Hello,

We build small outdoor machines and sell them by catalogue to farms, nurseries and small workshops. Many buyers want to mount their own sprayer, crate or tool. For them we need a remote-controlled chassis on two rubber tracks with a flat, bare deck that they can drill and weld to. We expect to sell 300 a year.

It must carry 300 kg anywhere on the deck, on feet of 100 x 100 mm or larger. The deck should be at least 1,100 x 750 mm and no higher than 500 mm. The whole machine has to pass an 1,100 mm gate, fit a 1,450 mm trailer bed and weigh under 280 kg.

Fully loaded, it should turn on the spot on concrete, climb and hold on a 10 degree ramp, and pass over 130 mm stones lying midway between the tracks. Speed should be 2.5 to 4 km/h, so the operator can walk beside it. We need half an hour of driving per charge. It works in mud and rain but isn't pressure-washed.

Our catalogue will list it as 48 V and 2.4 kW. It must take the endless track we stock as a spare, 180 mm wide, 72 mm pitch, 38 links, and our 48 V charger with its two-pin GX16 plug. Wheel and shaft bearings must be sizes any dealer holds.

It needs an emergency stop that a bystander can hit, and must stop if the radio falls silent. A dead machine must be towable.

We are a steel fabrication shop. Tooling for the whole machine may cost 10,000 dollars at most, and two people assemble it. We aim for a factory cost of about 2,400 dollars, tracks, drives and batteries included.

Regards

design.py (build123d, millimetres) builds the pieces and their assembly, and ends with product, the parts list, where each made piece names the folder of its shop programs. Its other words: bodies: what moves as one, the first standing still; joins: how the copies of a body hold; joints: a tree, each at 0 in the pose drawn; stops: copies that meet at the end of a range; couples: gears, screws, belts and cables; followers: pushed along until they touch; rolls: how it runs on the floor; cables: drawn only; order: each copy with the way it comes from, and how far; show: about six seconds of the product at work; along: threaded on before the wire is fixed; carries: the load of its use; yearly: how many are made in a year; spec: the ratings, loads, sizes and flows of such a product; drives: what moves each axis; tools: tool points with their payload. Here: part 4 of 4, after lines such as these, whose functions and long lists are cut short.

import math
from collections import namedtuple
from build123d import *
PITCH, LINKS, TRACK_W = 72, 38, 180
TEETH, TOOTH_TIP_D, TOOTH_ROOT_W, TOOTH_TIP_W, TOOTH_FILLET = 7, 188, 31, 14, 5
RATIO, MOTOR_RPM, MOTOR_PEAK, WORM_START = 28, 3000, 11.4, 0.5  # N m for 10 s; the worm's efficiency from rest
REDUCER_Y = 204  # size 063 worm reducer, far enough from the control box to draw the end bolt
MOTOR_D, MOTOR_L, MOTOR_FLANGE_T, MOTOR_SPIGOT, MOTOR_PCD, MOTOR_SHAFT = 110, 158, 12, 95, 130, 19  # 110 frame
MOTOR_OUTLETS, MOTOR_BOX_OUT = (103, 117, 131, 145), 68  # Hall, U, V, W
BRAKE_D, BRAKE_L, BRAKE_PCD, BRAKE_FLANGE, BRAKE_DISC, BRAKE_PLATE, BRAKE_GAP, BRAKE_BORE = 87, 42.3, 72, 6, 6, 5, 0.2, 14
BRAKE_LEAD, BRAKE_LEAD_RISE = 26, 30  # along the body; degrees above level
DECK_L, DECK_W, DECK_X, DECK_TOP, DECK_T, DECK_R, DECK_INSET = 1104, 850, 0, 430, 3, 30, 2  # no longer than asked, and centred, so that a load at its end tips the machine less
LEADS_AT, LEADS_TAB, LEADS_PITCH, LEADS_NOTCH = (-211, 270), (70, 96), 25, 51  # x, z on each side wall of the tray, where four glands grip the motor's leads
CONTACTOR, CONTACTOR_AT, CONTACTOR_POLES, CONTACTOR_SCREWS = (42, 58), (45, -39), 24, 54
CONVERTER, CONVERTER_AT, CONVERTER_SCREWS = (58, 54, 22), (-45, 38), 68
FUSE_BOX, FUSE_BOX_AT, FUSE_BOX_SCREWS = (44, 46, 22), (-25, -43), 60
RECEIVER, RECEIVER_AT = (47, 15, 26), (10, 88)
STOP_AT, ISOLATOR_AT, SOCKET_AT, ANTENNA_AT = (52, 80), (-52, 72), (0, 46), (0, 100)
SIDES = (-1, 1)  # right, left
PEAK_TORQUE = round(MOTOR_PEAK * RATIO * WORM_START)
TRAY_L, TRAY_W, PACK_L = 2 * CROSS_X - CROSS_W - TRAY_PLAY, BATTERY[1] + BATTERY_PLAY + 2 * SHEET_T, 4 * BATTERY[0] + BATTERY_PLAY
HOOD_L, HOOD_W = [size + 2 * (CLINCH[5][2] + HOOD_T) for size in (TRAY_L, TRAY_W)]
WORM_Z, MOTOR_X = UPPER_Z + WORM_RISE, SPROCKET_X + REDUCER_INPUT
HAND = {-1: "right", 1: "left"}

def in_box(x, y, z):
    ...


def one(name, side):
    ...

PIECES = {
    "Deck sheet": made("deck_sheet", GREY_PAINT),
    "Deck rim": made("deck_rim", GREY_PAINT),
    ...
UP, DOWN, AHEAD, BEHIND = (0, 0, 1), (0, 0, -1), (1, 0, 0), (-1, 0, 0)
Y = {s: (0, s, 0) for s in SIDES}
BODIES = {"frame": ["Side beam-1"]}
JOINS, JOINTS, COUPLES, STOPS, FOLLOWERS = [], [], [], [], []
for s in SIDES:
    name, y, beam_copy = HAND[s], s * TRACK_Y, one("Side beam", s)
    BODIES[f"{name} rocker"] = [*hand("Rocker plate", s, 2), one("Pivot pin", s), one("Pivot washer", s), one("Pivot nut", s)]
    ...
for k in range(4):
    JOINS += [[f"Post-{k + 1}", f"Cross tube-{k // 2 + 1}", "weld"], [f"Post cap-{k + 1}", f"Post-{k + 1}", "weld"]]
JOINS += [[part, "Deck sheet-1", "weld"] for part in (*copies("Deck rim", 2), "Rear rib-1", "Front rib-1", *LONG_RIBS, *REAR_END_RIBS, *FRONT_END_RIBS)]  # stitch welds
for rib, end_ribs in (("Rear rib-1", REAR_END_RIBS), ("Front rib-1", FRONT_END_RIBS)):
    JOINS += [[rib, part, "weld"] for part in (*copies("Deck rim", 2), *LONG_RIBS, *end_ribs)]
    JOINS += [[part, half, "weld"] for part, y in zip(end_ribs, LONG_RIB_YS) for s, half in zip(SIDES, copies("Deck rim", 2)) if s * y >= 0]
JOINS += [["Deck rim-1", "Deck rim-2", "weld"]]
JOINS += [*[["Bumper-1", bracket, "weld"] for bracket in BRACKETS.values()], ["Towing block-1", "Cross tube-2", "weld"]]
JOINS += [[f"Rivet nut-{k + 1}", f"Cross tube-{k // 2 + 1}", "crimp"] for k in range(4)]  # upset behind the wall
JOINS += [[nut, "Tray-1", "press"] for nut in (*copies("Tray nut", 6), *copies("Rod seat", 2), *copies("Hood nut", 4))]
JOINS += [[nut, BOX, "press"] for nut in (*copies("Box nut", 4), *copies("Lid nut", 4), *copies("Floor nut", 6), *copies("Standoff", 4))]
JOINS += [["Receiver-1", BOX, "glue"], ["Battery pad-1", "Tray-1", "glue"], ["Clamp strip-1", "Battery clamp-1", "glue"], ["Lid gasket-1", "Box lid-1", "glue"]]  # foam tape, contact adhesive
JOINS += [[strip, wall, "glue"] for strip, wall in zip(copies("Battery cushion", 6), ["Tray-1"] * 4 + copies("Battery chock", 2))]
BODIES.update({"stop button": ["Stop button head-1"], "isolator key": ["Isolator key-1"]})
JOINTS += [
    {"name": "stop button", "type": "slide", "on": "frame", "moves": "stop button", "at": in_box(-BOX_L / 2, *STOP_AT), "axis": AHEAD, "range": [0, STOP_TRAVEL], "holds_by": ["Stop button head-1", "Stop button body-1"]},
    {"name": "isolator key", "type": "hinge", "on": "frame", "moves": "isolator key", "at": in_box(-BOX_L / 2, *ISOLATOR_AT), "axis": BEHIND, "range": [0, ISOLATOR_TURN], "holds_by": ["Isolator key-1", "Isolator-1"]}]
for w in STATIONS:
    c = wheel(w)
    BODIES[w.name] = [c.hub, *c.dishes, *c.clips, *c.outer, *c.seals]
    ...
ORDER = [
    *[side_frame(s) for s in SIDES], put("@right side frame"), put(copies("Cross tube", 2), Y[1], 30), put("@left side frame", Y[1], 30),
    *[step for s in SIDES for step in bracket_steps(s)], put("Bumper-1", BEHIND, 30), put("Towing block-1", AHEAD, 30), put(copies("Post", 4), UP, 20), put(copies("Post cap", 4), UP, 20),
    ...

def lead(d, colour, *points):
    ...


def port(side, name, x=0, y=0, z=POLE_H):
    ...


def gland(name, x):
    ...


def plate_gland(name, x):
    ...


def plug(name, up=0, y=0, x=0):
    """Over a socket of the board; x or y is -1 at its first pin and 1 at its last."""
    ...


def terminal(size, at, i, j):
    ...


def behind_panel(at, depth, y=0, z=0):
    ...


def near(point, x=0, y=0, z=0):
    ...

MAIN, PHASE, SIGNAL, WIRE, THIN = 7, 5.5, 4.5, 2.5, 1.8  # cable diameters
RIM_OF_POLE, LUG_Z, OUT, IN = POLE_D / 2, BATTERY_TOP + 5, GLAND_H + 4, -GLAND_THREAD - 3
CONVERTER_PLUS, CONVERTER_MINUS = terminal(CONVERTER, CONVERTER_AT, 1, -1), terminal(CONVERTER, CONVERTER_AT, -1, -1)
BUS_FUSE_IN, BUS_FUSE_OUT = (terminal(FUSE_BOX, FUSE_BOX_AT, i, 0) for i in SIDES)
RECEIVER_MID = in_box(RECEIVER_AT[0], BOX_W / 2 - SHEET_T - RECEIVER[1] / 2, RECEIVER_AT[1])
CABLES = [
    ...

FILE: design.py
    lead(THIN, "orange", (BUS_FUSE_OUT, UP), (near(BUS_FUSE_OUT, 14, 18, 22), (0.4, 1, 0)), (plug("precharge", 26, x=1), DOWN), (plug("precharge", x=1), DOWN)),
    lead(WIRE, "red", (terminal(FUSE_BOX, FUSE_BOX_AT, 1, -1), UP), (behind_panel(SOCKET_AT, 78, -32, 6), Y[1]), (behind_panel(SOCKET_AT, 50, -3.5), BEHIND), (behind_panel(SOCKET_AT, 19, -3.5), BEHIND)),
    lead(THIN, "black", (behind_panel(SOCKET_AT, 19, 3.5), AHEAD), (behind_panel(SOCKET_AT, 29, 3.5), AHEAD), (near(CONVERTER_MINUS, 19, -7, 7), (0, 0.6, -0.8)), (near(CONVERTER_MINUS, 4.5, 0, -2.5), BEHIND)),
    lead(THIN, "red", (terminal(CONVERTER, CONVERTER_AT, 1, 1), UP), (near(plug("power", 34), -11, 6), (1, -0.7, 0)), (plug("power", 18, -1), DOWN), (plug("power", 0, -1), DOWN)),
    lead(THIN, "black", (terminal(CONVERTER, CONVERTER_AT, -1, 1), UP), (near(plug("power", 38), -45, 8), (1, -0.3, 0)), (near(plug("power", 42, 1), -18), AHEAD), (plug("power", 26, 1), DOWN), (plug("power", 0, 1), DOWN)),
    *[lead(THIN, "yellow", (behind_panel(STOP_AT, 45.5, 0, 14 * s), AHEAD), (behind_panel(STOP_AT, 56, 0, 14 * s), AHEAD), (near(plug("stop", 52 + 6 * s), -22, 3 * s), (1, 0, -0.3)), (plug("stop", 20, x=s), DOWN), (plug("stop", x=s), DOWN)) for s in SIDES],
    lead(3.5, "black", (in_box(CONTACTOR_AT[0] - 12, CONTACTOR_AT[1] + CONTACTOR[0] / 2, 38), Y[1]), (near(plug("coil", 28), 4, -20), (-0.3, 1, 0)), (plug("coil", 6), DOWN), (plug("coil"), DOWN)),
    lead(3.5, "grey", (near(RECEIVER_MID, -11, -RECEIVER[1] / 2, 0), Y[-1]), (plug("receiver", 56), DOWN), (plug("receiver"), DOWN)),
    lead(THIN, "grey", (near(RECEIVER_MID, -RECEIVER[0] / 2, 0, 6), BEHIND), (behind_panel(ANTENNA_AT, 52, 60, 12), Y[-1]), (behind_panel(ANTENNA_AT, 22), BEHIND), (behind_panel(ANTENNA_AT, 11), BEHIND)),
]
PAST_POSTS = -HOOD_L / 2 - 7  # x of the way between hood and rear posts

for s in SIDES:
    signal, brake, rise = f"{HAND[s]} signal", f"{HAND[s]} brake", math.radians(BRAKE_LEAD_RISE)
    for name, colour, z, (i, k) in zip(("hall", "u", "v", "w"), ("black", "yellow", "green", "blue"), MOTOR_OUTLETS, ((-1, -1), (-1, 1), (1, 1), (1, -1))):
        through, socket = (LEADS_AT[0] + i * LEADS_PITCH / 2, s * TRAY_W / 2, LEADS_AT[1] + k * LEADS_PITCH / 2), (MOTOR_X + z, s * REDUCER_Y, WORM_Z - MOTOR_BOX_OUT)
        CABLES.append(lead(SIGNAL if name == "hall" else PHASE, colour, (port(s, name), UP), (near(through, y=s * IN), Y[s]), (near(through, y=s * OUT), Y[s]),
                           (near(socket, 20, -s * 30, 4 * k - 33), (-0.6, s * 0.8, 0)), (socket, UP)))
    outlet, inward = (MOTOR_X + MOTOR_L + BRAKE_LEAD, s * (REDUCER_Y - BRAKE_D / 2 * math.cos(rise)), WORM_Z + BRAKE_D / 2 * math.sin(rise)), (0, s * math.cos(rise), -math.sin(rise))
    over = [(near(port(s, "signal"), -4, 34, 52), Y[-1])] if s < 0 else [(near(port(s, "signal"), -10, 10, 20), (0.7, -0.7, -0.3))]
    CABLES += [
        lead(SIGNAL, "grey", (plug(signal), UP), (plug(signal, 19), UP), (gland(signal, IN), AHEAD), (plate_gland(signal, IN), AHEAD), *over, (port(s, "signal"), DOWN)),
        lead(SIGNAL, "black", (plug(brake), UP), (plug(brake, 48), UP), (gland(brake, IN), AHEAD), (gland(brake, OUT), AHEAD), ((PAST_POSTS, s * (HOOD_W / 2 - 12), WORM_Z + 10), (0, s, 0.3)),
             ((PAST_POSTS + 30, s * (HOOD_W / 2 + 16), WORM_Z + 26), (1, 0, 0.1)), (near(outlet, -28, -s * 36, 14), (1, s * 0.4, 0)), (outlet, inward))]

product = {
    "name": "Tracked flat-deck carrier",
    "yearly": 300,
    "pieces": PIECES,
    "bodies": BODIES,
    "joins": JOINS,
    "joints": JOINTS,
    "stops": STOPS,
    "couples": COUPLES,
    "followers": FOLLOWERS,
    # rated: 3.8 N m through 28 to 1 at 75 %; peak: the motor's peak through the worm at rest, for a loaded turn on the spot, which takes 135 N m on concrete
    "drives": [{"joint": f"{HAND[s]} sprocket", "by": [one("Motor stator", s), one("Motor rotor", s)], "rated": 80, "peak": PEAK_TORQUE, "speed": round(MOTOR_RPM / RATIO * 6), "brake": True} for s in SIDES],
    "tools": [{"on": "Deck sheet-1", "at": [DECK_X, 0, DECK_TOP], "payload_kg": 300}],
    "rolls": {"along": AHEAD, "wheels": []},
    "carries": [{"on": ["Deck sheet-1"], "newtons": 3000}],  # anywhere on the deck, spread over 100 x 100 or more; on one point it dents the sheet between the ribs
    "cables": CABLES,
    "order": ORDER,
    "show": [
        {"move": {"right sprocket": 360 * turns, "left sprocket": 360 * turns, "roll": TEETH * PITCH * turns}, "seconds": 3} for turns in (1, 0)
    ],
    "spec": {"grams": 215000,
             "size": [1295, None, DECK_TOP], "volts": 48, "watts": 2400,  # long from the bumper to the front of the tracks
             # a road wheel on a bump, the idler between two tight runs at peak torque, and that torque
             "loads": [{"on": "Red hub-1", "newtons": 2500, "way": UP}, {"on": "Black hub-1", "newtons": 2500, "way": UP},
                       {"on": "Idler wheel-2", "newtons": 3700, "way": [-0.91, 0, -0.41]}, {"joint": "right sprocket", "newton_metres": PEAK_TORQUE}]},
}
